A rental firm hires out palletizing machines to warehouses and packers for seasonal peaks. It needs a palletizing robot arm on a pedestal, with a vacuum gripper that moves whole carton layers. Each unit moves to a new hall several times a year and is driven by staff who hardly know it. Sooner or later somebody runs it, loaded and at full speed, into the end of its travel. The hirer must then be able to repair it on site with cheap parts.

Pallets stand on conveyors, long side facing the machine. A layer is nine cartons of 400 × 266 × 285 mm, and must pass over a finished load. The hall supplies 0.2 bar of suction through a 100 mm spiral duct. With other tools, the arm must serve the full circle.

The maker is a machine builder that buys castings. Its largest machining table is 1,250 mm square, and it won't buy a larger one.

| Target | Value |
|---|---|
| Payload, gripper included | 240 kg |
| Reach, turning axis to tool flange | 3,195 mm |
| Underside of a carried layer, 2,400 mm from the turning axis | 850 to 2,650 mm |
| Layer mass | up to 110 kg |
| Swing with the duct fitted | 80° to each side |
| Rate | 150 layers an hour |
| Bolted-down footprint, loose duct excluded | 1,750 mm square |
| Heaviest single lift | 1,600 kg |
| Truck forks that lift the arm | 150 × 60 mm, 600 mm apart |
| Tool face | ISO 9409-1, 125 mm circle |
| Supply | 400 V, three-phase |
| Sealing of the arm | IP65 |
| Volume | 400 a year |
| Works cost | €60,000 |

# The design

**Heights decide the layout**

A gantry would carry the load easily, but it needs a frame round every pallet and days to move. I choose a jointed arm. The flange only ever has to stay level, so five axes are enough: turn (A1), shoulder (A2), elbow (A3), wrist tilt (A5) and wrist turn (A6). Parallel rods could level the flange without a motor, but they add pivots that wear and can be bent in transport. A small servo at A5 does the same job.

The links are 1,350 and 1,220 mm. With the shoulder 350 ahead of A1 and the flange 280 beyond the wrist, the reach is 350 + 1,350 cos 5° + 1,220 + 280 = 3,195 mm.

A layer carried at 2,650 puts the wrist axis at 2,650 + 285 + 293 + 250 = 3,478 mm. With the arm on the floor its shoulder stands at 675, so the wrist would have to be 2,803 above it, and the links add up to only 2,570. A pedestal of 1,640 lifts the shoulder to 2,315. At 2,400 mm out, the two height limits then need A2 at −66° and −21°, and A3 at 69° and 86°, all inside their ranges.

A concrete block 860 square and that high weighs 1.64 × 0.74 × 2,400 = 2.9 t, which breaks the lift limit. So the pedestal is welded from 200 mm square tube on a 1,560 mm floor plate. The arm unbolts from it and has pockets for the truck's forks. Two pins put it back in the same place.

**What each axis must hold**

The payload alone loads A2 with 240 × 9.81 × 2.85 = 6.7 kN m. With the links I estimate 14 kN m, twice what an affordable drive holds. A larger reducer and motor would cost more and burn power all day, so I add a balancer: an oil cylinder on two nitrogen accumulators. Its ring area, 63 bore less 40 rod, is 1,861 mm². Fully forward, 199 bar pulls with 37 kN on a lever of 214 mm, which is 7.9 kN m.

| Axis | Must hold, kN m | Motor through gearing | Reducer rating |
|---|---|---|---|
| A1 | inertia only | 5.5 | 4.9 |
| A2 | 6.1 | 6.4 | 7.0 |
| A3 | 5.2 | 6.1 | 6.0 |
| A5 | 0.66 from the payload | 1.36 | 1.6 |
| A6 | inertia only | 0.90 | 0.98 |

The motors give 28 and 10 N m at standstill, and I count 85% efficiency. Two motor sizes cover five axes, which helps the cost and the hirer's spares. For a move of a second they bear 2.5 times that torque. A1, held to 2.5 times its reducer's rating, then has 12.2 kN m. The payload's inertia is 240 × 3.195² = 2,450 kg m²; doubled to allow for the arm, that still leaves 2.5 rad/s².

The cycloidal reducers are bought with preloaded angular-contact bearings, which serve as the joints' only bearings. A1 and A6 are hollow, so that cables can pass through them.

**When somebody drives it into the end**

A polyurethane buffer alone takes an overrun at jogging speed. At their 4,800 rpm the motors would turn A2 at 107° a second and A1 at 125°. At A2's forward end the loaded arm and rotor, about 3,400 kg m², would then bring 5.9 kJ, plus 1.5 kJ of gravity while the stop gives. So the servo drives are capped at 70° a second on A2 and 90° on A1, which leaves A2 with 2.5 + 1.5 = 4 kJ. A hydraulic absorber could take that, but it is costly and may leak unseen between hires. I put a plain steel tube against each buffer. It folds once and is then renewed together with its buffer; on A2 and A3 that means undoing one M10 screw and screwing out the buffer.

A2's tubes are 40 by 3 with 74 mm free to fold. The drive's peak presses on them with 16.1 / 0.238 = 68 kN, and the section yields at 349 mm² × 235 = 82 kN, so a stalled drive alone folds nothing. A3's tubes are 39.5 by 2.75; there it is 71 kN against 75, which is close for an estimated efficiency. If an outstretched load leans on the stop as well, it adds about 25 kN, and a stalled drive could then start a fold. Whether the drives' lag limit cuts in first has to be worked out; if not, their peak must be lowered near the ends.

A1 turns 370° in all, so a fixed stop can't serve it. The column's nose instead drags a block along a curved trough in the base until the block meets a buffer and tube.

**A link longer than the table**

Base and column are ductile iron: they sit low, take the shocks, and their mass costs the drives little. The link arm, forearm and wrist are A356-T6. In iron the same walls would weigh 2.6 times as much, all of it on A2. At 400 a year, patterns and cores pay for themselves, and sand castings give hollow links with walls of 11 to 15 mm. Seats carry at least 3 mm of stock.

The link arm is 1,715 mm long, even without the stop lug behind its hub, and doesn't fit our table even corner to corner. Machining it outside would cost freight and waiting time on every arm, so its head is cast apart and joined by sixteen M12 screws and two dowels. At 45 kN each, the screws press with 720 kN. The seam is slanted by 30°, so that a straight torque wrench reaches every screw through the head's recess. The lug with A3's buffers is cast on the head, so the stop's force closes within the head and only its moment crosses the seam. Without its lugs, the forearm fits corner to corner: the centres of its round ends are 1,220 mm apart, and the table has room for 1,307.

The welded pedestal doesn't fit a table either. Its top plate is faced loose and screwed to the posts over shims.

**Gripping nine cartons**

The suction cells stand at 133 mm, half a carton's width, so six whole cells of 80 mm fall on every carton. Each carton is held with 6 × 5,027 mm² × 0.02 MPa = 603 N against its weight of about 120 N. Flow valves limit the leak where a carton is missing. The chamber is a welded aluminium box. It hangs on eight guides and rides up 27 mm when it settles on a layer.

**Duct and cables**

The duct can't follow the joints inside the arm, so it hangs in loops. An outrigger on the link arm and two rings on the forearm grip it, and a ring on the column only guides it. Between outrigger and forearm lie 3,800 mm, of which the outstretched arm needs 3,620. Motor cables coil in a pan under A1, where 2,030 mm share its turn. They are torsion cable and a wear part.

**Assembly and service**

The A1 reducer is screwed to the column, then to the base from below, and the unit goes onto the pedestal. Link arm, forearm and wrist follow. Each hangs in a sling until its motor is in, whose brake then holds it. The balancer is pinned on without pressure and pumped up to 160 bar. Gauge cartridges on all five axes restore the zero after a repair.

**Check**

- Payload: not shown yet, even with the balancer set for the hall. By estimate A2 holds 6.1 of its 6.4 kN m at rest. That 5% is thin and rests on an estimated arm mass, so the arm's moment about A2 has to be worked out and measured before release; if it is higher, the balancer needs a larger bore. A hall 15 °C colder takes about 5%, or 0.4 kN m, off the balancer. A2 would then have to hold 6.5. So in each new hall, once the arm has taken on its temperature, the hirer's fitter brings the oil back to 160 bar with the link arm upright; a hand pump and oil travel with the unit. In that cold hall the nitrogen has shrunk from 2.55 to 2.42 l, and 0.13 l of oil makes up for it. Fully forward the pressure then rises 2.42 / 1.97 = 1.23 times, against 2.55 / 2.10 = 1.21 at room temperature (real nitrogen adds about 2% to both), so the full pull is back. The 0.3 kN m to spare covers a further drop of 11 °C; after a larger one the oil is set again. In a warm hall some is let out. With the arm empty and folded, its own weight still gives about 3 kN m, and A2 holds 7.9 − 3 = 4.9 kN m against the balancer.
- Reach: met at the flange, 3,195 mm. With the gripper square to the arm, its pipe is then 1.16 m from the last duct ring, so the duct's length there is to be tested.
- Layer heights: the links meet both. At the top the gripper's pipe is 1.15 m from the last duct ring, about all the duct allows; to be tested.
- Layer mass: the grip meets it at rest, with five times the weight in suction if the full 0.2 bar reaches the cells. The layer leaves 130 kg of the payload for the gripper, whose mass has still to be added up. Leaky card and fast swings are to be tested.
- Swing: met by the axis. The controller allows 90° to each side with the duct, and ±185° without it. Whether the duct's loops follow without snagging is to be tested.
- Rate: to be tested. A 160° swing takes about 2.4 s of the 24 s available.
- Footprint: met, 1,560 mm.
- Lift: met by estimate, 1,103 kg for the arm and 1,385 kg for the rest.
- Forks: met from the front, pockets 176 × 112 at 596 mm. The forks may reach in by about 0.85 m from the foot's front edge; beyond that, one of them meets the converter box behind the base, which also blocks the way in from the rear.
- Tool face: met. Circle, pilot, pin hole and the six M10 threads follow the standard; twelve M12 would hold more, but some tools would then need an adapter. The screws are of class 10.9 and press with 6 × 44 = 264 kN. A hit on a stop brakes the payload at about 22 m/s². With its middle 0.35 m below the flange, that bends the joint with 1.8 kN m and adds 10 kN to the worst screw. Friction holds 264 × 0.15 × 62.5 mm = 2.5 kN m, against A6's peak of 2.25. That tenth rests on an assumed friction of 0.15, so the joint is to be tested for slip, and A6's peak lowered if it moves.
- Supply: met through a separate control cabinet, which takes the 400 V and feeds the motors, and the 24 V for brakes and sensors.
- IP65: O-rings, lip seals and gaskets are in place; to be tested.
- Works cost: not costed, so the €60,000 isn't shown; castings, bought parts and hours must be priced before release. The two motor sizes, the balancer, the fold-once tubes and the split link serve it.

Weak spots: A1's tube takes about 100 kN × 70 mm = 7 kJ. Even at 105° a second I estimate 7.2 kJ with the rotor, which is too much; at 90° it is 7.2 × (90 / 105)² = 5.3 kJ. A2's tube has the same section; if it too folds by 70% of its free length, it takes about 5.2 kJ. At 107° a second the forward end would bring 5.9 kJ, plus 6.1 kN m × 0.25 rad = 1.5 kJ of gravity; at 70° it brings 4 kJ in all. Longer tubes would allow the higher speeds, but they take room in the trough and at the hub, and a longer stroke in the balancer. The margins hold only if the servo drive lets go within 50 ms of the blow, since at its peak it adds about 20 J in each; the limit on its lag is set for that. These two tubes are the first to be crushed on test. A3's tube has only 48 mm free to fold, and the energy it meets at 107° a second isn't worked out yet; if it is too much, A3 needs a longer tube or a cap on its speed too. By my estimate, the hardest A2 hit may leave a small local set in the link arm's stop lug, and brings the column's ribs close to yield; both are checked for cracks afterwards. Neither is a cheap part, so lug and ribs must be thickened until only the tube gives, at some weight on A2. The duct also limits how far the gripper can turn. Only the controller guards the duct's 90° and the ends of A5 and A6; there is no hard stop there, so a careless move can tear the duct or cables, and a torn duct drops the layer. A1, A5 and A6 need hard stops that go in with the duct, because the gripper strikes the forearm before A5 reaches its end; A5 and A6 also need their own at the ends of their range, and A6's 700° must shrink to less than a turn to allow one. All need cheap parts that give, and duct and cables long enough to stay slack until these have folded.

**Still open**

Repair on site with cheap parts alone is missed so far. The thickness of the stop lug and of the column's ribs has to be worked out, and so have the hard stops of A1 with the duct, A5 and A6, with A6's shorter range and the slack in duct and cables. The model that follows has none of this yet, and each is needed before release. So are the figures still missing above: the arm's moment about A2, the gripper's mass, the energy at A3's stop, the drives' lag limit at the stops and the works cost.

design.py (build123d, millimetres) builds the pieces and their assembly, and ends with product, the parts list, where each made piece names the folder of its shop programs. Part 1 of 5:

FILE: design.py
"""Five-axis palletizing robot, 240 kg and 3195 mm reach, on a pedestal, with a vacuum layer gripper.

Each link is built in a frame of its own: X along it, Y to the robot's left, the origin on its first axis."""

import math
from bisect import bisect
from dataclasses import dataclass, replace
from functools import cache
from itertools import accumulate

from build123d import *


# ---------------------------------------------------------------- axes and pose
PEDESTAL_H = 1640
SHOULDER_X, SHOULDER_Z = 350, 675
LINK_L, FORE_L = 1350, 1220
FLANGE_X, FLANGE_Z = 280, -250
POSE = {"A1": -53, "A2": -81, "A3": 75, "A5": 6, "A6": -4}
LIMITS = {"A1": (-185, 185), "A2": (-140, -5), "A3": (0, 155), "A5": (-120, 90), "A6": (-350, 350)}
# These are the arm's own ranges. The controller keeps the flange level; with this gripper it keeps the suction pipe clear of the arm and within its duct's length of the mast, and A1 within 90 degrees of the feed elbow.
# The motors could turn A1 and A2 faster; their servo drives are capped, so that the crush tubes can stop the loaded arm with a margin.
SPEEDS = {"A1": 90, "A2": 70, "A3": 107, "A5": 173, "A6": 242}
PAYLOAD_KG = 240

# ---------------------------------------------------------------- metric screws
PITCH = {3: 0.5, 4: 0.7, 5: 0.8, 6: 1, 8: 1.25, 10: 1.5, 12: 1.75, 16: 2, 20: 2.5, 24: 3}
FINE = {10: 1, 16: 1.5, 20: 1.5, 22: 1.5, 63: 1.5}
TAP_DRILL = {3: 2.5, 4: 3.3, 5: 4.2, 6: 5, 8: 6.8, 10: 8.5, 12: 10.2, 16: 14, 20: 17.5, 24: 21}
CLEARANCE = {3: 3.4, 4: 4.5, 5: 5.5, 6: 6.6, 8: 9, 10: 11, 12: 13.5, 16: 17.5, 20: 22, 24: 25}
CAP_HEAD = {3: (5.5, 2.5), 4: (7, 3), 5: (8.5, 4), 6: (10, 5), 8: (13, 6), 10: (16, 8), 12: (18, 10), 16: (24, 14)}  # ISO 4762: head, key
POINT = 0.3  # length of a drill's point, in diameters
FIT, PRESS = 0.06, 0.06  # play of a pilot and interference of a press fit, both on the shaft
BOND_GAP, LEAD_IN = 0.1, 0.8
STOCK = 3  # on cast faces that are milled
DOWEL_D, DOWEL_L, CARRIER_DOWEL_ANGLE = 8, 20, 60
DIAMOND_LAND, DIAMOND_PLAY = 1.2, 0.1  # a relieved pin takes 0.3 of error toward the axis
WASHER = {10: (10.5, 20, 2), 12: (13, 24, 2.5), 16: (17, 30, 3)}  # ISO 7089; they spread the screws' preload on aluminium
GAUGE_REACH = 38  # from a cartridge's seat to its notch; they meet at A1 0, A2 -90, A3 90, A5 0 and A6 0
UP, DOWN, LEFT, RIGHT, AHEAD, BACK = (0, 0, 1), (0, 0, -1), (0, 1, 0), (0, -1, 0), (1, 0, 0), (-1, 0, 0)
LOW = (Align.CENTER, Align.CENTER, Align.MIN)


def toward(point, way, across=None):
    """A place at point whose Z looks along way."""
    return Plane(point, across or (LEFT if abs(way[0]) > 1e-6 else AHEAD), way).location


def polar(radius, angle):
    return radius * math.cos(math.radians(angle)), radius * math.sin(math.radians(angle))


def circle_of(diameter, count, start=0):
    return [polar(diameter / 2, start + 360 * k / count) for k in range(count)]


def corners(x, y):
    return [(x, y), (-x, y), (-x, -y), (x, -y)]


@dataclass(eq=False)
class Drilling:
    """A hole that goes down from its place; tap is its thread, and thread how deep that runs."""
    at: Location
    d: float
    depth: float
    tap: int = 0
    thread: float = 0
    reamed: bool = False
    pitch: float = 0


def tapped(at, d, thread, depth=None):
    return Drilling(at, TAP_DRILL[d], depth or thread + math.ceil(3 * PITCH[d]), d, thread)


def port(at, d, thread, depth):
    """A fine thread for a plug or fitting."""
    return Drilling(at, d - FINE[d], depth, d, thread, pitch=FINE[d])


def dowel_hole(at, d=DOWEL_D, length=DOWEL_L):
    return Drilling(at, d, length / 2 + 1, reamed=True)


def gauge_hole(at):
    """For a zeroing cartridge, and on through for its feeler."""
    return tapped(at, 12, 18, GAUGE_REACH - 3)


def zero_notch(at):
    """A cone that the feeler on the neighbouring link drops into."""
    return Drilling(at, 4, 1)


@dataclass(eq=False)
class Seat:
    """A machined ring face, or a bore with its floor: the metal over it goes, to this height. Z looks at the tool."""
    name: str
    at: Location
    inner: float
    outer: float
    height: float
    fits: bool = False


@dataclass(eq=False)
class Bolts:
    """A pattern of screws. Their joint face is z = 0; the heads bear at z = grip."""
    points: list
    d: int
    length: int
    grip: float

    def heads(self, face):
        return [face * Pos(x, y, self.grip) for x, y in self.points]

    def clear(self, face):
        return [Drilling(at, CLEARANCE[self.d], self.grip + 1) for at in self.heads(face)]

    def tapped(self, face, through=0):
        thread = through + math.ceil(2 * PITCH[self.d]) if through else self.length - self.grip + math.ceil(2 * PITCH[self.d])
        return [tapped(face * Pos(x, y), self.d, thread) for x, y in self.points]


FLIP = Rot(180, 0, 0)
CLAMP_BOLTS, CLAMP_FOOT_W = Bolts([(-25, 0), (25, 0)], 8, 25, 10), 30  # two screws hold and clock each clamp; X runs along what it holds
BUFFER_L, THIN_BUFFER_L = 30, 15


# ---------------------------------------------------------------- drives
@dataclass(eq=False)
class Reducer:
    """A cycloidal reducer. The carrier's face is z = 0, and Z runs into the unit."""
    flange_d: float
    body_d: float
    carrier_d: float
    bore: float
    neck: float  # carrier's face to the case's flange
    stack: float  # carrier's face to the spur stage
    length: float
    case_bolts: Bolts
    carrier_bolts: Bolts
    ratio: float
    rated: int  # N m at 15 turns a minute
    dowel_r: float

    @property
    def seat(self):
        return self.neck + self.case_bolts.grip

    @property
    def case_face(self):
        return Pos(0, 0, self.seat) * FLIP

    @property
    def carrier_dowel(self):
        return Pos(*polar(self.dowel_r, CARRIER_DOWEL_ANGLE))

    @property
    def case_dowel(self):
        """Between the first two screws; X looks away from the axis."""
        first, second = map(Vector, self.case_bolts.points[:2])
        return self.case_face * toward((first + second) / 2, UP, tuple(first + second))


@dataclass(eq=False)
class Motor:
    """A servo motor. Its mounting face is z = 0, the shaft points to -Z, and the sockets stand on +X."""
    side: float
    length: float
    pilot_d: float
    spline: tuple  # ISO 14, six splines: root, tip, width
    shaft_l: float
    bolts: Bolts
    torque: float  # at standstill, without end
    amps: float
    kw: float
    kg: float


LARGE = Motor(180, 270, 130, (26, 32, 6), 40, Bolts(circle_of(215, 4, 45), 12, 35, 16), 28, 22, 6, 26)
SMALL = Motor(120, 200, 95, (18, 22, 5), 40, Bolts(circle_of(140, 4, 45), 8, 25, 11), 10, 8, 2.5, 9)
MOTORS = {"A1": LARGE, "A2": LARGE, "A3": LARGE, "A5": SMALL, "A6": SMALL}
TOP_RPM, OVERLOAD = 4800, 2.5  # the windings give 370 V at top speed; a move takes about a second, within the overload
PILOT_DEPTH, CASE_PILOT = 4, 14
A3_WEB, A5_WEB = 35, 30


def beside_motor(diameter, angles):
    """Screws in four groups, along the sides of a square motor."""
    return [polar(diameter / 2, side + a) for side in (0, 90, 180, 270) for a in angles]


REDUCERS = {
    "A1": Reducer(496, 400, 350, 124, 22, 136, 150, Bolts(circle_of(464, 20, 9), 16, 50, 24), Bolts(circle_of(300, 18, 10), 16, 60, 35), 46, 4900, 116),
    "A2": Reducer(410, 340, 290, 56, 22, 128, 150, Bolts(circle_of(376, 24, 7.5), 12, 50, 28), Bolts(beside_motor(250, (-24, -8, 8, 24)), 16, 70, 45), 270, 7000, 84),
    "A3": Reducer(350, 290, 245, 46, 22, 110, 130, Bolts(circle_of(323, 20, 9), 12, 55, 28), Bolts(circle_of(190, 12, 15), 16, 65, A3_WEB + WASHER[16][2]), 256, 6000, 95),
    "A5": Reducer(244, 200, 176, 40, 16, 80, 95, Bolts(circle_of(225, 16), 8, 35, 18), Bolts(beside_motor(148, (-16, 0, 16)), 10, 50, A5_WEB + WASHER[10][2]), 160, 1600, 52),
    "A6": Reducer(268, 220, 180, 72, 10, 72, 80, Bolts(circle_of(248, 18, 10), 8, 35, 18), Bolts(circle_of(156, 12, 15), 8, 30, 15), 36.7, 980, 78),
}
SPUR = {"A1": (2.5, 22, 110, 24), "A6": (2, 36, 104, 16)}  # offset stages: module, pinion, wheel, face width
SPUR_ANGLE, BACKLASH = {"A1": 205, "A6": 90}, 0.15
SPUR_AT = {axis: polar(m * (z1 + z2) / 2, SPUR_ANGLE[axis]) for axis, (m, z1, z2, _) in SPUR.items()}
INPUT_SEAL = {LARGE: (45, 62, 8), SMALL: (32, 47, 7)}  # DIN 3760: shaft, bore, width
FACE_RING = {"A1": 200, "A2": 72, "A3": 162, "A5": 56, "A6": 86}  # O-rings that keep the oil from the carriers' screws
TUBE_SEAL = {"A1": (120, 140, 10), "A6": (68, 85, 8)}
DRAIN_AT, DRAIN_D = Pos(80, 0), 10  # A1's oil runs out through the carrier and the base

A1_Z, A2_Y, A3_Y, A5_Y, FLANGE_T = 190, 15, -130, 90, 24  # the carriers' faces
A1_MOTOR_Z, A2_MOTOR_Y, A3_MOTOR_Y, A5_MOTOR_Y, A6_MOTOR_Z = 417, 60, 120, 120, -50
A1_AT = Pos(0, 0, A1_Z)
A2_IN_COLUMN, A2_IN_LINK = toward((SHOULDER_X, A2_Y, SHOULDER_Z), RIGHT), toward((0, A2_Y, 0), RIGHT)
A3_IN_LINK, A3_IN_FORE = toward((LINK_L, A3_Y, 0), LEFT), toward((0, A3_Y, 0), LEFT)
A5_IN_FORE, A5_IN_WRIST = toward((FORE_L, A5_Y, 0), RIGHT), toward((0, A5_Y, 0), RIGHT)
A6_IN_WRIST, A6_IN_TOOL = Pos(FLANGE_X, 0, FLANGE_Z + FLANGE_T), Pos(0, 0, FLANGE_T)
MOTOR_AT = {
    "A1": Pos(*SPUR_AT["A1"], A1_MOTOR_Z) * Rot(0, 0, 180),
    "A2": toward((SHOULDER_X, A2_MOTOR_Y, SHOULDER_Z), LEFT, BACK),
    "A3": toward((0, A3_MOTOR_Y, 0), LEFT),
    "A5": toward((0, A5_MOTOR_Y, 0), LEFT, UP),
    "A6": Pos(FLANGE_X, SPUR_AT["A6"][1], A6_MOTOR_Z) * Rot(0, 0, 180),
}


# ---------------------------------------------------------------- features
def outline(points):
    """A sketch through (x, y) or (x, y, corner radius); a sketch stays as it is."""
    if isinstance(points, Sketch):
        return points
    with BuildSketch() as sketch:
        Polygon(*[p[:2] for p in points], align=None)
        for p in points:
            if len(p) > 2:
                fillet(sketch.vertices().sort_by_distance((*p[:2], 0))[0], p[2])
    return sketch.sketch


def turned(profile, at=Location()):
    """A body of revolution about Z, through (r, z) or (r, z, corner radius)."""
    with BuildPart() as solid:
        revolve(Plane.XZ * outline(profile), Axis.Z)
    return at * solid.part


def ring(inner, outer, z0, z1, at=Location()):
    """Between two diameters and two heights."""
    return turned([(inner / 2, z0), (outer / 2, z0), (outer / 2, z1), (inner / 2, z1)], at)


def slab(points, z0, z1, at=Location()):
    with BuildPart() as solid:
        extrude(Pos(0, 0, z0) * outline(points), z1 - z0, dir=UP)
    return at * solid.part


def side_slab(points, y0, y1):
    """An outline in X and Z, from y0 to y1."""
    return slab(points, -y1, -y0, Plane.XZ.location)


def oblong(length, width, radius=0, x=0, y=0):
    return [(x + u, y + v, radius)[:3 if radius else 2] for u, v in corners(length / 2, width / 2)]


def sector(inner, outer, half, radius=0):
    """A sketch between two radii, to half degrees on each side of +X."""
    with BuildSketch() as sketch:
        with BuildLine():
            for r in (inner, outer):
                ThreePointArc(polar(r, -half), (r, 0), polar(r, half))
            for angle in (half, -half):
                Line(polar(inner, angle), polar(outer, angle))
        make_face()
        if radius:
            fillet(sketch.vertices(), radius)
    return sketch.sketch


def drafted(points, top, foot, at=Location(), angle=1.5):
    """An outline that widens from top down to foot."""
    with BuildPart() as solid:
        add(slab(points, foot, top))
        draft(solid.faces().sort_by(Axis.Z)[1:-1], Plane.XY.offset(top), angle)
    return at * solid.part


def clamp_pad(at, depth, grow=0):
    return drafted(oblong(80 + grow, 36 + grow, 16), 0, -depth, at, 4)


def boss(at, d, depth, stock=0):
    """A cast boss that widens below its face."""
    return turned([(0, stock), (d / 2, stock, 3), (d / 2 + depth / 10, -depth), (0, -depth)], at)


def drill(holes):
    """Cuts these holes in the part that is being built."""
    tools = []
    for hole in holes:
        mouth = [(hole.tap / 2, 0), (hole.tap / 2, -hole.thread), (hole.d / 2, -hole.thread)] if hole.tap else [(hole.d / 2, 0)]
        tools.append(turned([(0, 0), *mouth, (hole.d / 2, -hole.depth), (0, -hole.depth - POINT * hole.d)], hole.at))
    add(tools, mode=Mode.SUBTRACT)


def machine(seats):
    """Cuts these seats in the part that is being built; one that fits has a lead-in."""
    for seat in seats:
        r, h = seat.outer / 2, seat.height
        mouth = [(r, h - LEAD_IN), (r + LEAD_IN + 0.5, h + 0.5), (seat.inner / 2, h + 0.5)] if seat.fits else [(r, h), (seat.inner / 2, h)]
        add(turned([(seat.inner / 2, 0), (r, 0), *mouth], seat.at), mode=Mode.SUBTRACT)


def case_seats(axis, at, rim_d, stock=STOCK):
    unit = REDUCERS[axis]
    face = at * unit.case_face
    return [Seat(f"{axis} case face", face, unit.body_d - 12, rim_d + 4, stock + 1),
            Seat(f"{axis} case pilot", face * Pos(0, 0, -CASE_PILOT - 2), unit.body_d - 12, unit.body_d, CASE_PILOT + 2, True)]


def carrier_seat(axis, at, inner):
    return Seat(f"{axis} carrier pilot", at, inner, REDUCERS[axis].carrier_d, PILOT_DEPTH, True)


def case_holes(axis, at, through=0):
    unit = REDUCERS[axis]
    return [*unit.case_bolts.tapped(at * unit.case_face, through), dowel_hole(at * unit.case_dowel)]


def carrier_holes(axis, at):
    unit = REDUCERS[axis]
    return [*unit.carrier_bolts.clear(at * FLIP), dowel_hole(at * unit.carrier_dowel)]


def motor_seats(axis, face_d, cored_d):
    """The motor's face and pilot, and on the crosswise axes the bore of the input seal."""
    motor, at = MOTORS[axis], MOTOR_AT[axis]
    _, seal_d, seal_w = INPUT_SEAL[motor]
    seats = [Seat(f"{axis} motor face", at, cored_d - 6, face_d, STOCK + 1),
             Seat(f"{axis} motor pilot", at * Pos(0, 0, -PILOT_DEPTH), cored_d - 6, motor.pilot_d, PILOT_DEPTH, True),
             Seat(f"{axis} input seal bore", at * Pos(0, 0, -PILOT_DEPTH - seal_w - 4), cored_d - 6, seal_d, seal_w + 4, True)]
    return seats[:2] if axis in SPUR else seats


# ---------------------------------------------------------------- sculpted bodies
def section(x, y0, y1, z0, z1, n, mid, slope):
    """The outline across X at x: y0 to y1 wide at height mid, z0 to z1 high. n: 2 an ellipse, 6 nearly square; (above, below). Both halves lean in from mid by slope, the draft."""
    y, half, edges = (y0 + y1) / 2, (y1 - y0) / 2, []
    for high, power in zip((z1 - mid, z0 - mid), n):
        lean = min(slope * abs(high), 0.6 * half)
        turns = [k * math.pi / 400 for k in range(401)]
        rise = [abs(math.sin(t)) ** (2 / power) if 0 < k < 400 else 0 for k, t in enumerate(turns)]
        fine = [Vector(x, y + (half - lean * r) * math.copysign(abs(math.cos(t)) ** (2 / power), math.cos(t)), mid + high * r) for t, r in zip(turns, rise)]
        run = [0, *accumulate((b - a).length for a, b in zip(fine, fine[1:]))]
        spots = [(bisect(run, s := run[-1] * k / 12) - 1, s) for k in range(1, 12)]
        points = [fine[0], *(fine[i] + (fine[i + 1] - fine[i]) * ((s - run[i]) / (run[i + 1] - run[i])) for i, s in spots), fine[-1]]
        ways = [Vector(0, -lean, way * high).normalized() * (run[-1] / 12) for way in (1, -1)]
        edges.append(Edge.make_spline(points, ways, parameters=list(range(13)), scale=False))
    return Wire(edges)


def rounded(row, depth, how):
    """Rows that close an end over depth: a "dome", a barrel about "y", or "flat" with an edge of that radius."""
    x, y0, y1, z0, z1, n, mid = row
    y, out = (y0 + y1) / 2, []
    for f in (0.12, 0.2, 0.3, 0.4, 0.5, 0.6, 0.7, 0.8, 0.87, 0.93, 0.97, 0.99, 1):
        fy, fz = {"dome": (f, f), "y": (1, f), "flat": (1, 1)}[how]
        edge = abs(depth) * (1 - f) * (how == "flat")
        out.append((x + depth * (1 - math.sqrt(1 - f * f)), y + (y0 - y) * fy + edge, y + (y1 - y) * fy - edge, mid + (z0 - mid) * fz + edge, mid + (z1 - mid) * fz - edge, n, mid))
    return out


def even(rows):
    """Rows at even steps, on curves that pass through the given ones and never overshoot them."""
    flat = [(*r[:5], *(r[5] if isinstance(r[5], tuple) else (r[5], r[5])), r[6]) for r in rows]
    steps = [math.hypot(b[0] - a[0], max(abs(v - u) for u, v in zip(a[1:5], b[1:5]))) for a, b in zip(flat, flat[1:])]
    rates = [[(v - u) / h for u, v in zip(a, b)] for a, b, h in zip(flat, flat[1:], steps)]
    slopes = [rates[0], *([2 * p * q / (p + q) if p * q > 0 else 0 for p, q in zip(a, b)] for a, b in zip(rates, rates[1:])), rates[-1]]
    out, count = [], min(max(round(sum(steps) / 30), 16), 36)
    for i in range(count):
        s, k = i * sum(steps) / (count - 1), 0
        while k < len(steps) - 1 and s > steps[k]:
            s, k = s - steps[k], k + 1
        t, h = s / steps[k], steps[k]
        r = [(1 + 2 * t) * (1 - t) ** 2 * a + t * (1 - t) ** 2 * h * p + t * t * (3 - 2 * t) * b + t * t * (t - 1) * h * q for a, b, p, q in zip(flat[k], flat[k + 1], slopes[k], slopes[k + 1])]
        out.append((*r[:5], (r[5], r[6]), r[7]))
    return out


def sculpted(rows, wall=0, start=None, end=None, draft=2):
    """A smooth solid along X through rows (x, y0, y1, z0, z1, n, mid); with wall, the room inside it. start, end: (depth, kind) closes that end."""
    if wall:
        near = [(rows[max(k - 1, 0)], rows[min(k + 1, len(rows) - 1)]) for k in range(len(rows))]
        rows = [(r[0], *(r[i] + wall * math.hypot(1, (b[i] - a[i]) / (b[0] - a[0])) * (1 if i % 2 else -1) for i in range(1, 5)), *r[5:]) for r, (a, b) in zip(rows, near)]
    first = rounded(rows[0], start[0], start[1]) if start else rows[:1]
    last = rounded(rows[-1], -end[0], end[1])[::-1] if end else rows[-1:]
    return Solid.make_loft([section(*r, math.tan(math.radians(draft))) for r in even([*first, *rows[1:-1], *last])])


def creased(rows, wall=0, draft=3):
    """A solid along X whose top and bottom are two facets that meet in a crease; with wall, the room inside it.
    rows: x, the two flanks, the crease's y and z, the facets' falls in degrees, and the radii of their edges."""
    lean = math.tan(math.radians(draft))
    with BuildPart() as solid:
        for x, flanks, y, z, falls, radii in rows:
            sides = []
            for flank, fall, radius, way in zip(flanks, falls, radii, (-1, 1)):
                width, slope = abs(flank - y) - wall, math.tan(math.radians(fall))
                height = (z - wall - width * slope) / (1 - slope * lean)
                edge = y + way * (width - height * lean)
                sides += [(edge, -way * height, radius - wall), (y + way * width, 0), (edge, way * height, radius - wall), (y, way * (z - wall))]
            with BuildSketch(Plane.YZ.offset(x)):
                add(outline(sides))
        loft()
    return solid.part


# ---------------------------------------------------------------- base
BASE_W, BASE_CORNER, BASE_FOOT, BASE_NECK_X = 830, 170, 20, -334
BASE_BOLTS = Bolts(corners(350, 250) + corners(272, 328), 24, 70, 34)  # the grip holds a washer
BASE_WASHER_T = 4
BASE_PINS, BASE_PIN_D = [(370, -160), (370, 160)], 24
FORK_WALL = [(-235, 10), (205, 10), (112, 152, 30), (-178, 152, 30)]
FORK_Y, FORK_Z, FORK_W, FORK_SLOT = 298, 82, 204, (176, 112)
BASE_PORT = (130, 96, 88)  # cable port: width, height, middle
BASE_ROOM_Z = A1_Z - REDUCERS["A1"].carrier_bolts.grip
GASKET_T, GASKET_GAP = 2, 1.6
NECK, NECK_FACE = (204, 150), toward((BASE_NECK_X, 0, BASE_PORT[2]), BACK)
BOX_FACE, BOX_BOLTS = NECK_FACE * Pos(0, 0, GASKET_GAP), Bolts(corners(84, 45), 8, 20, 3)
BASE_CLAMP_AT, BASE_CLAMP_BOLTS = Pos(-270, 0, BASE_PORT[2] - BASE_PORT[1] / 2), Bolts(CLAMP_BOLTS.points, 8, 40, 30)  # screwed from below
BASE_SEATS = [carrier_seat("A1", A1_AT, 104),
              Seat("cable tube bore", Pos(0, 0, A1_Z - 24), 104, TUBE_SEAL["A1"][0], 24, True),
              Seat("A1 screw face", Pos(0, 0, BASE_ROOM_Z) * FLIP, 260, 340, STOCK + 1),
              *(Seat("counterbore", at, 0, 22, at.position.Z) for at in BASE_CLAMP_BOLTS.heads(BASE_CLAMP_AT * FLIP)),
              *(Seat("bolt face", Pos(x, y, BASE_BOLTS.grip - BASE_WASHER_T), 0, 66, STOCK + 1) for x, y in BASE_BOLTS.points)]
BASE_CLAMP_HOLES = [Drilling(Pos(x, y, BASE_FOOT), 9, BASE_FOOT + 5) for x, y in ((380, 80), (380, -80), (-306, 186), (-306, -186))]
BASE_SOLE = Seat("sole", FLIP, 396, 970, STOCK)
BASE_PLUG = toward((226, 0, 170), AHEAD)  # A1's drain
RING_D, ZERO_Z = 500, 245
BASE_GAUGE = toward((0, RING_D / 2 + GAUGE_REACH, ZERO_Z), LEFT)
# A1 turns more than once, so the column's nose drags a block along a curved trough, until it meets a buffer at 187 degrees
TROUGH_AT, TROUGH_R, TROUGH_W, TROUGH_DEPTH, TROUGH_WALL, SHELF_Z = Pos(0, 0, 238) * Rot(0, 0, 180), 291, 42, 46, 16, (146, 180)
NOSE_W, NOSE_Z, NOSE_LAG = 68, (264, 308), 14  # the block runs this many degrees ahead of the nose
DRAG_HALF, DRAG_TRAVEL, DRAG_H, FINGER_W, FINGER_H = 16, 187 - 180 + NOSE_LAG, TROUGH_DEPTH - 0.5, 24, 94
CRUSH_D, CRUSH_WALL, CRUSH_L, CRUSH_HEAD, CRUSH_SKEW = 40, 3, 100, 22, 8  # the tube lies along the chord of the block's last 16 degrees
CRUSH_TUBE = [(0, 0), (CRUSH_D / 2, 0), (CRUSH_D / 2, -CRUSH_HEAD - CRUSH_L), (CRUSH_D / 2 - CRUSH_WALL, -CRUSH_HEAD - CRUSH_L), (CRUSH_D / 2 - CRUSH_WALL, -CRUSH_HEAD), (0, -CRUSH_HEAD)]
CRUSH_BED, CRUSH_BOLTS = toward((-CRUSH_D / 2, 0, 12 - CRUSH_HEAD - CRUSH_L), AHEAD), Bolts([(0, 0)], 5, 50, CRUSH_D)
CRUSH_HOLES = [tapped(Location(), 10, CRUSH_HEAD + 3), *CRUSH_BOLTS.clear(CRUSH_BED)]
BAY_L, BAY_W = BUFFER_L + CRUSH_HEAD + CRUSH_L, 60  # wide enough for the folds
BAYS = [Pos(*polar(TROUGH_R, way * (DRAG_TRAVEL + DRAG_HALF))) * Rot(0, 0, way * (DRAG_TRAVEL + DRAG_HALF + CRUSH_SKEW + 90)) * Pos(2, 0) for way in (1, -1)]
CRUSH_TUBES = [TROUGH_AT * bay * toward((BUFFER_L, 0, CRUSH_D / 2 - TROUGH_DEPTH), BACK, UP) for bay in BAYS]
STOP_BOLTS = Bolts([*(polar(TROUGH_R + way * (TROUGH_W + TROUGH_WALL) / 2, 8 * k) for way in (1, -1) for k in range(-4, 5)),
                    *(tuple((bay * Pos(BAY_L + 16, 0)).position)[:2] for bay in BAYS)], 8, 30, 12)
BASE_HOLES = [*BASE_BOLTS.clear(Location()), *carrier_holes("A1", A1_AT), *BOX_BOLTS.tapped(NECK_FACE), *STOP_BOLTS.tapped(TROUGH_AT),
              *(Drilling(Pos(x, y, BASE_FOOT), BASE_PIN_D, BASE_FOOT + 5, reamed=True) for x, y in BASE_PINS), gauge_hole(BASE_GAUGE),
              port(BASE_PLUG, 16, 14, 152), Drilling(A1_AT * DRAIN_AT, DRAIN_D, 18), *BASE_CLAMP_BOLTS.clear(BASE_CLAMP_AT * FLIP),
              *(hole for tube in CRUSH_TUBES for hole in CRUSH_BOLTS.tapped(tube * CRUSH_BED))]


def along_trough(width, half, radius=0):
    return sector(TROUGH_R - width / 2, TROUGH_R + width / 2, half, radius)


def trough_parts(inset=0):
    """The block's track, and the bays at its ends."""
    corner = max(10 - inset, 0)
    return [along_trough(TROUGH_W - 2 * inset, DRAG_TRAVEL + DRAG_HALF + CRUSH_SKEW), *(bay * outline(oblong(BAY_L - 2 * inset, BAY_W - 2 * inset, corner, BAY_L / 2)) for bay in BAYS)]


def trough_rim(inset=0):
    """It follows the track, and runs on straight round the bays."""
    width, angle, run = TROUGH_W + 2 * (TROUGH_WALL - inset), DRAG_TRAVEL + DRAG_HALF + CRUSH_SKEW, BAY_L - 6 - inset
    with BuildSketch() as sketch:
        with BuildLine():
            for r in (TROUGH_R - width / 2, TROUGH_R + width / 2):
                ThreePointArc(polar(r, -angle), (r, 0), polar(r, angle))
            for way in (1, -1):
                FilletPolyline([Vector(TROUGH_R + side * width / 2, way * y).rotate(Axis.Z, way * angle) for side, y in ((-1, 0), (-1, run), (1, run), (1, 0))], radius=max(14 - inset, 2))
        make_face()
    return sketch.sketch


@cache
def base_skin():
    half, cut = BASE_W / 2, BASE_W / 2 - BASE_CORNER
    side = [(half, cut, 40), (cut, half, 40), (-cut, half, 40), (-half, cut, 40), (-half, 212, 12), (BASE_NECK_X + 8, 212, 12)]
    with BuildPart() as skin:
        extrude(Pos(0, 0, -STOCK) * outline(side + [(x, -y, r) for x, y, r in side[::-1]]), BASE_FOOT + STOCK, dir=UP, taper=3)
        add(turned([(0, 10), (280, 10), (218, 50, 40), (210, 182, 14), (192, 182, 3), (188, A1_Z + PILOT_DEPTH, 3), (0, A1_Z + PILOT_DEPTH)]))
        for y in (FORK_Y, -FORK_Y):
            tunnel = (side_slab(FORK_WALL, y - FORK_W, y + FORK_W) & drafted(oblong(600, FORK_W - 4, 0, 0, y), 160, 0)).solid()
            add(tunnel.fillet(14, [e for e in tunnel.edges() if e.bounding_box().size.Y < 10 and e.center().Z > BASE_FOOT]))
        add(drafted(oblong(216, 404), 138, 10))  # fills the wedges between the body and the fork pockets
        add(slab(oblong(*NECK, 14), -140, STOCK, NECK_FACE))
        add([boss(Pos(x, y, BASE_BOLTS.grip - BASE_WASHER_T), 58, 12, STOCK) for x, y in BASE_BOLTS.points])
        add(drafted(trough_rim(), STOCK, SHELF_Z[0] - TROUGH_AT.position.Z, TROUGH_AT))
        add(drafted(sector(190, TROUGH_R, 66, 10), *SHELF_Z[::-1], Rot(0, 0, 180)))  # a shelf ties the trough to the body and the fork pockets
        add(drafted(oblong(68, 30, 4, 0, BASE_GAUGE.position.Y - 16), ZERO_Z + 20, ZERO_Z - 100) & slab([(-34, 100), (-15, -14, 12), (15, -14, 12), (34, 100)], -50, 10, BASE_GAUGE))
        add(drafted(oblong(48, 34, 6, BASE_PLUG.position.X - 25), BASE_PLUG.position.Z + 16, BASE_FOOT))
        add([drafted(part, STOCK, STOCK - TROUGH_DEPTH, TROUGH_AT, -3) for part in trough_parts(STOCK)], mode=Mode.SUBTRACT)
    return skin.part


@cache
def base_rooms():
    """The well, the cable port and the two fork slots."""
    return [turned([(0, -50), (200, -50), (204, -STOCK), (194, BASE_ROOM_Z - STOCK, 12), (55, BASE_ROOM_Z - STOCK, 10), (55, A1_Z), (50, 250), (0, 250)]),
            slab(oblong(*BASE_PORT[:2], 20), -160, 20, NECK_FACE), *(slab(oblong(*FORK_SLOT, 22), -260, 230, toward((0, y, FORK_Z), AHEAD)) for y in (FORK_Y, -FORK_Y))]


def make_base():
    with BuildPart() as piece:
        add(base_skin())
        add(base_rooms(), mode=Mode.SUBTRACT)
        machine([BASE_SOLE, *BASE_SEATS])
        add([slab(sector(RING_D / 2, 400, 78), 0, STOCK, TROUGH_AT), slab(oblong(NECK[0] + 20, NECK[1] + 4), 0, STOCK, NECK_FACE)], mode=Mode.SUBTRACT)
        add([slab(part, -TROUGH_DEPTH, 0, TROUGH_AT) for part in trough_parts()], mode=Mode.SUBTRACT)
        drill(BASE_HOLES + BASE_CLAMP_HOLES)
    return piece.part


def drag_outline():
    return along_trough(TROUGH_W - 1, DRAG_HALF, 3)


def finger_outline():
    """Its ends lie flat on the nose's flanks."""
    with BuildSketch() as sketch:
        add(along_trough(FINGER_W, NOSE_LAG))
        add([Rot(0, 0, way * NOSE_LAG) * outline(oblong(100, NOSE_W, 0, TROUGH_R)) for way in (1, -1)], mode=Mode.SUBTRACT)
        fillet(sketch.vertices(), 3)
    return sketch.sketch


FINGER_ROOT = 2


def make_drag_stop():
    with BuildPart() as piece:
        extrude(drag_outline(), DRAG_H, dir=UP)
        extrude(finger_outline(), FINGER_H, dir=UP)
        fillet(piece.faces().filter_by(Plane.XY).sort_by(Axis.Z)[1].inner_wires()[0].edges(), FINGER_ROOT)
    return piece.part


def stop_lid_blank():
    return blank(trough_rim(), windows=[along_trough(FINGER_W + 2 * FINGER_ROOT, DRAG_TRAVEL + 26, 4)])


# ---------------------------------------------------------------- stops of A2 and A3
# At each end of a range a thin buffer takes an overrun at jogging speed. It meets a capped steel tube, which folds and stops the loaded arm from full speed
# The tube is screwed on through its foot, with a key through its cap. Tube and buffer are renewed after a hit.
STOP_OVERRUN, STOP_SKEW = 1, 4  # degrees past the range until they meet, and on until they stand square while the tube folds
CUP_BORE, CUP_BOLTS, CUP_CAP_T, CUP_SPIGOT = CRUSH_D - 2 * CRUSH_WALL, Bolts([(0, 0)], 10, 25, 8), 8, 6
CUP_HOLE, CUP_PILOT_R = CLEARANCE[CUP_BOLTS.d], (CUP_BORE - BOND_GAP) / 2
CUP_CAP = [(CUP_HOLE / 2, -CUP_SPIGOT), (CUP_PILOT_R - LEAD_IN, -CUP_SPIGOT), (CUP_PILOT_R, LEAD_IN - CUP_SPIGOT), (CUP_PILOT_R, 0),
           (CRUSH_D / 2, 0), (CRUSH_D / 2, CUP_CAP_T - LEAD_IN), (CRUSH_D / 2 - LEAD_IN, CUP_CAP_T), (CUP_HOLE / 2, CUP_CAP_T)]


@dataclass(eq=False)
class Stop:
    """A crush tube that swings on this radius. A stop's place lies on the axis: X runs out along the buffer's seat, and Y toward the tube's."""
    radius: float
    wall: float
    length: float

    @property
    def profile(self):
        r, floor = CUP_BORE / 2, CUP_BOLTS.grip
        return [(CUP_HOLE / 2, 0), (r + self.wall, 0), (r + self.wall, self.length), (r, self.length), (r, floor), (CUP_HOLE / 2, floor)]

    @property
    def seat(self):
        return self.length + CUP_CAP_T + THIN_BUFFER_L - polar(self.radius, STOP_SKEW)[1]

    @property
    def foot(self):
        return toward((self.radius, self.seat, 0), RIGHT)


A2_STOP, A3_STOP = Stop(238, CRUSH_WALL, 88), Stop(212, 2.75, 62)


# ---------------------------------------------------------------- column
RING_TOP, ROOF_Z, DECK_Z = 356, 372, 400
RING_Z = A1_Z + REDUCERS["A1"].seat
NOTCH = (38, 262, 304, 218)  # width, floor, roof, radius of its back
CHEEK_ROWS = [(-515, -165, -55, 585, 665, 3, 622), (-450, -115, 10, 540, 672, 3.5, 606), (-360, -25, 100, 484, 670, 4, 575), (-250, 44, 156, 412, 672, 4.5, 500),
              (-130, 42, 192, 345, 680, 4.5, 450), (10, 40, 208, 320, 712, 4.5, 440), (110, 0, 210, 325, 786, 4.5, 460), (210, -50, 206, 352, 856, 5, 500),
              (350, -70, 194, 424, 890, 5.5, 570), (450, -70, 178, 484, 866, 5.5, 620), (520, -60, 156, 543, 807, 4.5, 655), (555, -45, 125, 610, 740, 3.5, 675), (566, -30, 80, 660, 690, 3, 675)]
CHEEK_WALL, CHEEK_LEAN = 12, 7
MOTOR_RECESS = [(510, 676), (462, 792), (345, 836), (218, 772), (156, 640), (196, 540), (335, 510), (462, 556)]
TAIL_WINDOW = [(-72, 614, 8), (-372, 604, 10), (-372, 566, 10), (-250, 494, 30), (-148, 494, 14)]
WINDOW_WALL = [(-50, 627, 20), (-384, 616, 22), (-384, 559, 22), (-253, 482, 42), (-141, 482, 26)]
COLUMN_PORTS = [((-200, 448), (90, 40, 16), 110), ((82, 610), (76, 170, 30), 120)]  # core openings on the inner side: middle, size, depth
BALANCER_Y, BALANCER_FOOT, CRANK = -245, (-470, 625), 220
EYE_T, EYE_GAP, PIN_D, TAIL_PIN_DEPTH = 40, 52, 40, 100
TAIL_FACE = toward((BALANCER_FOOT[0], BALANCER_Y + EYE_GAP / 2, BALANCER_FOOT[1]), RIGHT)
PIN_LOCK_DEPTH = 70
PIN_LOCK = TAIL_FACE * toward((0, 46, -PIN_LOCK_DEPTH), LEFT)  # for the set screw of the tail pin
# Two ribs run round the shoulder and swing out over the link arm's hub; their ends carry A2's buffers, so that a blow runs along them.
STOP_R, STOP_Y = A2_STOP.radius, -62
STOP_RIBS = [(44, 96), (30, -2)]  # from, to: against the forward and the backward swing
HUB_D, A2_GAUGE_ANGLE, A2_GAUGE_Y = 410, 37, -44
A2_GAUGE_R = HUB_D / 2 + GAUGE_REACH
GAUGE_HORN = [(70, 196), (26, 196), (26, 212, 3), (A2_GAUGE_Y - 16, 212, 3), (A2_GAUGE_Y - 16, A2_GAUGE_R, 3), (-10, A2_GAUGE_R, 50)]
CHEEK_PAD = toward((60, 193, 600), (-0.05, 1, 0.15), (1, 0.05, 0))
RATING_PLATE = (104, 68, 0.5)
BRACKET_FACE, BRACKET_BOLTS = Pos(0, -182, DECK_Z), Bolts([(-28, 0), (28, 0)], 10, 25, 10)
LADDER_FEET = [Pos(-90, 120, 706), Pos(20, -104, DECK_Z + 10)]
LADDER_BOLTS = Bolts([(-30, 0), (30, 0)], 8, 20, 8)
COLUMN_CLAMP = toward((0, 58, 640), RIGHT, UP)


def about_shoulder(radius, angle, y):
    """A place on the column that looks away from A2; the angle rises from the front."""
    x, z = polar(1, angle)
    return toward((SHOULDER_X + radius * x, y, SHOULDER_Z + radius * z), (x, 0, z), LEFT)


def shoulder_rib(rows):
    """A loft round A2 through rows of angle, tip and root along Y, top radius and the tip's rounding."""
    with BuildPart() as solid:
        loft([about_shoulder(0, angle, 0) * Rot(90, 0, 0) * outline([(root, 196), (24, 196), (24, 210, 3), (tip, 210, 2), (tip, top, rounding), (max(tip + 12, 16), top, 20)]).face()
              for angle, tip, root, top, rounding in rows])
    return solid.part


def stop_rib(start, end):
    """The rib, and the gusset in which its root runs out beside the buffer."""
    rows = [(start + (end - start) * k, STOP_Y * k ** 1.5 - 24, 60 + 30 * k, STOP_R - 14 + 38 * k * (2 - k), 6 + 10 * k) for k in (0, 0.25, 0.5, 0.75, 1)]
    way = math.copysign(1, end - start)
    return [shoulder_rib(rows), shoulder_rib([(end - way, -36, 80, STOP_R + 14, 4), (end + 6 * way, -10, 70, STOP_R - 10, 4), (end + 18 * way, 12, 60, STOP_R - 19, 4)])]


A2_BUFFERS = [about_shoulder(STOP_R, end, STOP_Y) * Rot(math.copysign(90, start - end), 0, 0) for start, end in STOP_RIBS]
A1_SEAL_AT = Pos(0, 0, ROOF_Z + TUBE_SEAL["A1"][2]) * FLIP
COLUMN_PLUGS = [Pos(130, -60, DECK_Z), Pos(-24, -138, DECK_Z)]
COLUMN_GAUGE = about_shoulder(A2_GAUGE_R, A2_GAUGE_ANGLE, A2_GAUGE_Y)
COLUMN_SEATS = [*case_seats("A1", A1_AT, RING_D), carrier_seat("A2", A2_IN_COLUMN, 46), *motor_seats("A2", 284, 52), Seat("A1 tube seal bore", A1_SEAL_AT, *TUBE_SEAL["A1"], True),
                Seat("A1 motor pilot", MOTOR_AT["A1"] * Pos(0, 0, -PILOT_DEPTH), 110, LARGE.pilot_d, PILOT_DEPTH, True)]
A1_MOTOR_PAD, TAIL_SEAT = oblong(LARGE.side + 8, LARGE.side + 8, 12), Seat("balancer face", TAIL_FACE, 0, 90, STOCK)
A2_DATUM = Seat("A2 datum bore", A2_IN_COLUMN * Pos(0, 0, -32), 0, 56, 32)
COLUMN_HOLES = [*case_holes("A1", A1_AT, NOTCH[1] - RING_Z), *carrier_holes("A2", A2_IN_COLUMN),
                *LARGE.bolts.tapped(MOTOR_AT["A1"]), *LARGE.bolts.tapped(MOTOR_AT["A2"]), *BRACKET_BOLTS.tapped(BRACKET_FACE),
                *(hole for foot in LADDER_FEET for hole in LADDER_BOLTS.tapped(foot)), *CLAMP_BOLTS.tapped(COLUMN_CLAMP),
                *(port(at, 16, 14, 30) for at in COLUMN_PLUGS), gauge_hole(COLUMN_GAUGE), zero_notch(BASE_GAUGE * Pos(0, 0, -GAUGE_REACH)),
                *(tapped(at, 10, 17) for at in A2_BUFFERS), tapped(PIN_LOCK, 8, 30), Drilling(TAIL_FACE, PIN_D - 0.5, TAIL_PIN_DEPTH)]


def recess(grow, y0, y1):
    """The egg-shaped room round the A2 motor, or with grow the wall round it."""
    middle = Vector(SHOULDER_X - 15, SHOULDER_Z - 5)
    with BuildPart() as solid:
        with BuildSketch(Plane.XZ.offset(-y1)):
            with BuildLine():
                Spline([Vector(p) + (Vector(p) - middle).normalized() * grow for p in MOTOR_RECESS], periodic=True)
            make_face()
        extrude(amount=y1 - y0, dir=RIGHT)
    return solid.part


def turntable(grow=0):
    r = RING_D / 2 + grow
    return turned([(0, RING_Z - STOCK), (r, RING_Z - STOCK), (r, RING_TOP + grow, 14), (r - 62, DECK_Z + grow, 50), (0, DECK_Z + grow)], Rot(0, 0, -90))


@cache
def column_skin():
    with BuildPart() as skin:
        add(sculpted(CHEEK_ROWS, draft=CHEEK_LEAN))
        add(side_slab(oblong(560, 700, 0, 320, 620), -200, A2_Y + 3), mode=Mode.SUBTRACT)  # the flat inner side at the shoulder
        add(ring(0, 324, -20, PILOT_DEPTH, A2_IN_COLUMN))
        add(turned([(164, 0), (166, -24, 8), (190, -24, 8), (194, 0)], A2_IN_COLUMN), mode=Mode.SUBTRACT)
        add(turntable())
        add(slab(oblong(LARGE.side + 6, LARGE.side + 6, 14), -38, STOCK, MOTOR_AT["A1"]))
        add(turned([(0, STOCK), (42, STOCK, 4), (46, -70, 30), (46, -134, 25), (0, -134)], TAIL_FACE))
        with BuildSketch(Plane((-206, -96, 326), LEFT, (-1, 0, 1)), Plane((BALANCER_FOOT[0], -140, BALANCER_FOOT[1] - 10), LEFT, (-1, 0, 1))):
            RectangleRounded(44, 48, 16)  # strut from the ring to the tail
        loft()
        flank = [(222, -76), (262, -NOSE_W / 2, 30), (324, -NOSE_W / 2, 18)]
        add(slab(flank + [(x, -y, *r) for x, y, *r in flank[::-1]], *NOSE_Z))  # nose of the ring
        add(turned([(0, 340), (150, 340), (146, 392, 90), (96, 462), (0, 462)], Pos(-20, 90) * Rot(0, 0, -90)) & side_slab(oblong(400, 400, 0, 0, 400), 130, 260))  # swell from the ring into the cheek
        add(turned([(0, 330), (22, 330), (22, 384, 10), (0, 384)], Pos(*polar(224, 130))))  # boss on the ring's shoulder
        add(slab(oblong(108, 72, 6), -10, 0, CHEEK_PAD))  # pad of the rating plate
        for ends in STOP_RIBS:
            add(stop_rib(*ends))
        add(slab(oblong(90, 36, 12), -40, 0, BRACKET_FACE))
        add([slab(oblong(86, 40, 12), -34, 0, foot) for foot in LADDER_FEET])
        add(slab(GAUGE_HORN, -16, 16, about_shoulder(0, A2_GAUGE_ANGLE, 0) * Rot(90, 0, 0)))
        add(clamp_pad(COLUMN_CLAMP, 46))
    return skin.part

@cache
def column_rooms():
    unit, (mx, my) = REDUCERS["A1"], SPUR_AT["A1"]
    raw, free, step = unit.body_d / 2 - STOCK, unit.body_d / 2 + 4, RING_Z + CASE_PILOT
    with BuildPart() as gear_room:
        add(turned([(0, RING_Z - 40), (raw, RING_Z - 40), (raw, step), (free, step), (free, RING_TOP, 10), (176, ROOF_Z, 10), (64, ROOF_Z), (64, 430), (44, 560), (0, 560)]))
        pilot = LARGE.pilot_d / 2 - STOCK
        add(turned([(0, 335), (32, 335), (32, A1_MOTOR_Z - 14, 5), (pilot, A1_MOTOR_Z - 14, 4), (pilot, A1_MOTOR_Z + 10), (0, A1_MOTOR_Z + 10)], Pos(mx, my)))
    notches = [slab(oblong(60, NOTCH[0], 6, NOTCH[3] + 30), NOTCH[1], NOTCH[2], Rot(0, 0, math.degrees(math.atan2(y, x))))
               for x, y in unit.case_bolts.points[1:-1]]  # the ring is solid behind the nose
    with BuildPart() as hollow:
        add(sculpted([(-480, -138, -20, 560, 669, 3.3, 613), *CHEEK_ROWS[1:10]], CHEEK_WALL, draft=CHEEK_LEAN))
        for wall in (side_slab([(380, 380), (600, 380), (600, 920), (205, 920), (260, 720), (380, 600)], -200, 300), side_slab(oblong(560, 700, 0, 320, 620), -200, A2_Y + 3 + CHEEK_WALL),
                     recess(CHEEK_WALL, 0, 300), turned([(0, 0), (204, 0), (204, -35), (155, -35), (155, -45), (0, -45)], A2_IN_COLUMN),
                     side_slab(WINDOW_WALL, -100, 260), turntable(-1), clamp_pad(COLUMN_CLAMP, 36, 4),
                     turned([(0, 390), (78, 390), (78, 440), (54, 570), (0, 570)])):
            add(wall, mode=Mode.SUBTRACT)
        add([side_slab(oblong(*size, *at), -10, deep) for at, size, deep in COLUMN_PORTS])
        add(recess(0, A2_MOTOR_Y + STOCK, 260))
        add(ring(0, 52, -70, 40, A2_IN_COLUMN))
        add(slab(oblong(70, 110, 24), -60, 70, toward((150, 125, 640), AHEAD)))  # cable way to the A2 motor
    return [gear_room.part, hollow.part, side_slab(TAIL_WINDOW, -45, 260), ring(0, PIN_D - 10, 6 - TAIL_PIN_DEPTH, 20, TAIL_FACE), *notches]


def rating_blank():
    return blank(oblong(*RATING_PLATE[:2], 4))


def make_column():
    with BuildPart() as piece:
        add(column_skin())
        add(column_rooms(), mode=Mode.SUBTRACT)
        add(slab(A1_MOTOR_PAD, 0, STOCK + 1, MOTOR_AT["A1"]), mode=Mode.SUBTRACT)
        machine([*COLUMN_SEATS, A2_DATUM, TAIL_SEAT])
        drill(COLUMN_HOLES)
        add(ring(0, PIN_D, 1 - TAIL_PIN_DEPTH, 0, TAIL_FACE), mode=Mode.SUBTRACT)
    return piece.part


# ---------------------------------------------------------------- link arm
BOW_R, BOW_X, BOW_Y = 2400, 580, -452  # the outer flank is one arc; its radius and its summit
LINK_ROWS = [(x, (BOW_Y + BOW_R - math.sqrt(BOW_R ** 2 - (x - BOW_X) ** 2) + sunk, inner), crease, depth, (13, fall), (34, 26)) for x, sunk, inner, crease, depth, fall in (
    (-110, 0, -106, -228, 164, 1), (-40, 0, -108, -238, 189, 1), (30, 0, -111, -248, 199, 1), (100, 0, -118, -258, 198, 2), (180, 0, -134, -270, 190, 5), (280, 0, -159, -284, 177, 9),
    (430, 0, -185, -298, 158, 12), (590, 0, -201, -307, 145, 13), (750, 0, -212, -310, 138, 13), (900, 0, -217, -304, 136, 13), (1050, 0, -207, -290, 139, 13),
    (1180, 8, -175, -268, 145, 11), (1290, 26, -150, -246, 150, 9), (1370, 40, -146, -232, 148, 9))]
LINK_WALL, HUB_END_Y, HUB_EDGE, HEAD_D, HEAD_WEB = 14, -202, 14, 320, 31
HEAD_FACE, HEAD_TAIL = Pos(LINK_L, -332) * Rot(0, 0, 16) * toward((0, 0, 0), RIGHT), (135, 130)  # the slanted, egg-shaped rim: distance and radius of its small end
ARCH, ARCH_FILLET = (-100, 230), 45  # the scallop over the hub's end: centre and radius
LINK_PORT_Y, EAR_HALF = -300, 72
EAR_GAP = EYE_GAP + 1  # the fork stays as cast; if it comes out tight, its spacers are faced to suit
FORK_ROOT = [(0, 70), (108, 70), (88, 168, 16), (170, 195), (0, 195)]  # solid under the fork: the core ends here in a round nose
FORK_FILLET = 10  # between the floor of the fork and its ears
HUB_FLOOR = 20  # between A2's oil and the outer face of the hub's end
LINK_CAP_AT, LINK_CAP_D = toward((903, -213, 0), LEFT), 44
EAR_FACE = toward((0, BALANCER_Y - EAR_HALF, CRANK), RIGHT)
KEEPER_BOLTS = Bolts([(34, -12), (34, 12)], 8, 20, 6)
DRESS_GAP, DRESS_TURN, DRESS_BEND = 2, -8, 7  # the dress plate follows the flank in three flats, on low bosses
DRESS_FLATS = [Pos(BOW_X, BOW_Y + BOW_R) * Rot(0, 0, DRESS_TURN + DRESS_BEND * k) * toward((0, -BOW_R - DRESS_GAP, 0), RIGHT) for k in range(3)]
DRESS_BOLTS, DRESS_ROWS = Bolts([(0, -30), (0, 30)], 8, 25, 8), [(0, -70), (0, 0), (2, 100)]  # each pair of screws: its flat, and where on it
DRESS_SEATS = [DRESS_FLATS[k] * Pos(x, 0) for k, x in DRESS_ROWS]
# The lug with A3's buffers is cast on the head and reaches back over the seam, so that the stop's force stays out of the seam
ELBOW_STOP_R, ELBOW_STOP_Y, ELBOW_LUG_HALF, LUG_T = A3_STOP.radius, -124, 15, 44
ELBOW_LUG = toward((LINK_L - ELBOW_STOP_R, ELBOW_STOP_Y + LUG_T / 2, 0), LEFT)
ELBOW_LUG_SIDE = [(-26, 0, 4), (-26, -48, 8), (56, -95), (76, -25), (33, -25, 6), (33, 0, 4)]
LINK_BUFFERS = [Pos(LINK_L, 0) * Rot(0, way * ELBOW_LUG_HALF, 0) * toward((-ELBOW_STOP_R, ELBOW_STOP_Y, 0), (0, 0, way)) for way in (1, -1)]
HUB_STOPS = [(Pos(SHOULDER_X, 0, SHOULDER_Z) * Rot(0, limit + way * (STOP_OVERRUN + STOP_SKEW), 0)).inverse() * about_shoulder(0, end, STOP_Y) * toward((0, 0, 0), (-way, 0, 0), UP)
             for way, limit, (_, end) in zip((1, -1), LIMITS["A2"][::-1], STOP_RIBS)]
HUB_TUBES = [at * A2_STOP.foot for at in HUB_STOPS]
HUB_LUG_END = [(194, 20), (207, A2_STOP.seat, 10), (STOP_R + 23, A2_STOP.seat, 3), (STOP_R + 4, A2_STOP.seat + 48, 40)]  # one lug, with a tube's seat at each end
HUB_LUG_SPAN = REDUCERS["A2"].seat - STOCK, A2_Y - STOP_Y + LUG_T / 2
HUB_LUG_FLANKS = [(0, HUB_LUG_SPAN[0]), (290, HUB_LUG_SPAN[0]), (290, HUB_LUG_SPAN[1]), (270, HUB_LUG_SPAN[1], 20), (196, 160), (0, 160)]  # round A2: it widens toward the hub
HUB_NOTCH = Rot(0, 90 - A2_GAUGE_ANGLE, 0) * toward((HUB_D / 2, A2_GAUGE_Y, 0), AHEAD)
LINK_EARTH, EARTH_BOLTS = toward((50, HUB_END_Y - 6, -70), RIGHT), Bolts([(0, 0)], 8, 12, 1)  # the grip is a serrated washer
LINK_PLUGS = [toward((x, HUB_END_Y, z), RIGHT) for x, z in ((-140, 0), (40, 90))]
LINK_CLAMPS = {"hub": toward((50, HUB_END_Y - 10, 0), RIGHT), "head": toward((LINK_L - 36, A3_Y - HEAD_WEB, 0), RIGHT)}
HEAD_CLAMP_BOLTS = replace(CLAMP_BOLTS, points=[(0, -44), (0, 44)])
LINK_SEATS = [*case_seats("A2", A2_IN_LINK, HUB_D, STOCK), carrier_seat("A3", A3_IN_LINK, 140),
              Seat("A3 screw face", A3_IN_LINK * FLIP * Pos(0, 0, A3_WEB), 148, 232, STOCK + 1)]
# No table takes the link arm's length, so its head is cast apart, and dowelled and screwed on by inner flanges
# The seam is slanted, so that every screw points out of the head's recess and a straight torque wrench reaches it.
# At 45 kN each they press with 720 kN, twice what the drives' peak torques need to open the seam.
SEAM_SLANT, SEAM_FLANGES = 30, (45, 35)
SEAM = Pos(1092, -290) * Rot(0, 0, -SEAM_SLANT) * toward((0, 0, 0), AHEAD)
SEAM_SPAN, SEAM_WINDOW, SEAM_CIRCLE, SEAM_FACE, SEAM_ROOM = 72, 94, 126, 154, 158  # slots: the distance of their centres, and their widths
SEAM_BOLTS = Bolts([(way * x, way * (z + rise)) for way in (1, -1) for angles, rise in (((0,), 0), (range(0, 181, 30), SEAM_SPAN / 2))
                    for x, z in (polar(SEAM_CIRCLE / 2, a) for a in angles)], 12, 65, SEAM_FLANGES[1] + WASHER[12][2])
SEAM_DOWEL = (-92, 56)
SEAM_DOWELS = [SEAM * Pos(Vector(SEAM_DOWEL) * way) for way in (1, -1)]
ARM_HOLES = [*case_holes("A2", A2_IN_LINK), *KEEPER_BOLTS.tapped(EAR_FACE), *(hole for at in DRESS_SEATS for hole in DRESS_BOLTS.tapped(at, 21)), *EARTH_BOLTS.tapped(LINK_EARTH),
             *(hole for at in HUB_TUBES for hole in CUP_BOLTS.tapped(at)), *(port(at, 16, 14, HUB_FLOOR + 6) for at in LINK_PLUGS), *CLAMP_BOLTS.tapped(LINK_CLAMPS["hub"]),
             zero_notch(HUB_NOTCH), *SEAM_BOLTS.tapped(SEAM), *map(dowel_hole, SEAM_DOWELS), Drilling(EAR_FACE, PIN_D - 0.5, 2 * EAR_HALF + 8)]
LINK_HEAD_HOLES = [*carrier_holes("A3", A3_IN_LINK), *HEAD_CLAMP_BOLTS.tapped(LINK_CLAMPS["head"]), *(dowel_hole(at * FLIP) for at in SEAM_DOWELS),
                   *SEAM_BOLTS.clear(SEAM * Pos(0, 0, SEAM_BOLTS.grip) * FLIP), *(tapped(at, 10, 17) for at in LINK_BUFFERS), zero_notch(ELBOW_LUG)]


def seam_slot(width, z0, z1):
    with BuildPart() as solid:
        with BuildSketch(Plane(SEAM).offset(z0)):
            SlotCenterToCenter(SEAM_SPAN, width, rotation=90)
        extrude(amount=z1 - z0)
    return solid.part


def link_hub(rim):
    return turned([(0, rim), (HUB_D / 2, rim), (HUB_D / 2, A2_Y - HUB_END_Y, HUB_EDGE), (0, A2_Y - HUB_END_Y)], A2_IN_LINK * Rot(0, 0, 180))


def arch(grow=0):
    return turned([(0, -grow), (ARCH[1] + grow, -grow, ARCH_FILLET + grow), (ARCH[1] + grow, 330), (0, 330)], toward((ARCH[0], HUB_END_Y, 0), RIGHT, BACK))


def head_rim():
    with BuildPart() as rim:
        with BuildSketch(Plane.XZ.offset(-A3_Y + 130)):
            with BuildLine():
                angle = 90 + math.degrees(math.asin((HEAD_D / 2 - HEAD_TAIL[1]) / HEAD_TAIL[0]))
                large, small = CenterArc((LINK_L, 0), HEAD_D / 2, -angle, 2 * angle), CenterArc((LINK_L - HEAD_TAIL[0], 0), HEAD_TAIL[1], angle, 360 - 2 * angle)
                Line(large @ 1, small @ 0)
                Line(small @ 1, large @ 0)
            make_face()
        extrude(amount=200, dir=RIGHT)
        split(bisect_by=Plane(HEAD_FACE), keep=Keep.BOTTOM)
        fillet(rim.faces().filter_by(Plane(HEAD_FACE)).edges(), 8)
    return rim.part


def fork_gap():
    with BuildPart() as gap:
        add(side_slab([(-120, 120), (60, 120, 20), (62, CRANK - 24, 40), (200, CRANK + 70), (-120, CRANK + 70)], BALANCER_Y - EAR_GAP / 2, BALANCER_Y + EAR_GAP / 2))
        fillet(gap.edges().filter_by(Plane.XZ), FORK_FILLET)
    return gap.part


def hub_lug():
    ends = [[((at * Pos(x, y)).position, corner) for x, y, *corner in HUB_LUG_END] for at in HUB_STOPS]
    with BuildPart() as lug:
        add(side_slab([(point.X, point.Z, *corner) for point, corner in ends[0] + ends[1][::-1]], HUB_END_Y, 0))
        add(turned(HUB_LUG_FLANKS, A2_IN_LINK), mode=Mode.INTERSECT)
    return lug.part


def elbow_lug():
    """Its flanks point at A3."""
    with BuildPart() as lug:
        add(slab(ELBOW_LUG_SIDE, -80, 80, Pos(ELBOW_LUG.position)))
        for seat in LINK_BUFFERS:
            split(bisect_by=Plane(seat), keep=Keep.BOTTOM)
    return lug.part


@cache
def link_skin():
    ear = [(-62, 110), (-46, CRANK + 46, 42), (48, CRANK + 46, 42), (120, 120)]
    with BuildPart() as skin:
        add(creased(LINK_ROWS))
        add(link_hub(REDUCERS["A2"].seat - STOCK))
        add(turned([(0, PILOT_DEPTH), (HEAD_D / 2, PILOT_DEPTH, 8), (HEAD_D / 2, -135), (0, -135)], A3_IN_LINK * Rot(0, 0, 180)))
        add(head_rim())
        add(side_slab(ear, BALANCER_Y - EAR_HALF, BALANCER_Y + EAR_HALF))
        add(hub_lug())
        add([boss(at * Pos(x, y), 26, 12) for at in DRESS_SEATS for x, y in DRESS_BOLTS.points])
        add(boss(LINK_CAP_AT, LINK_CAP_D + 20, 10))
    return skin.part
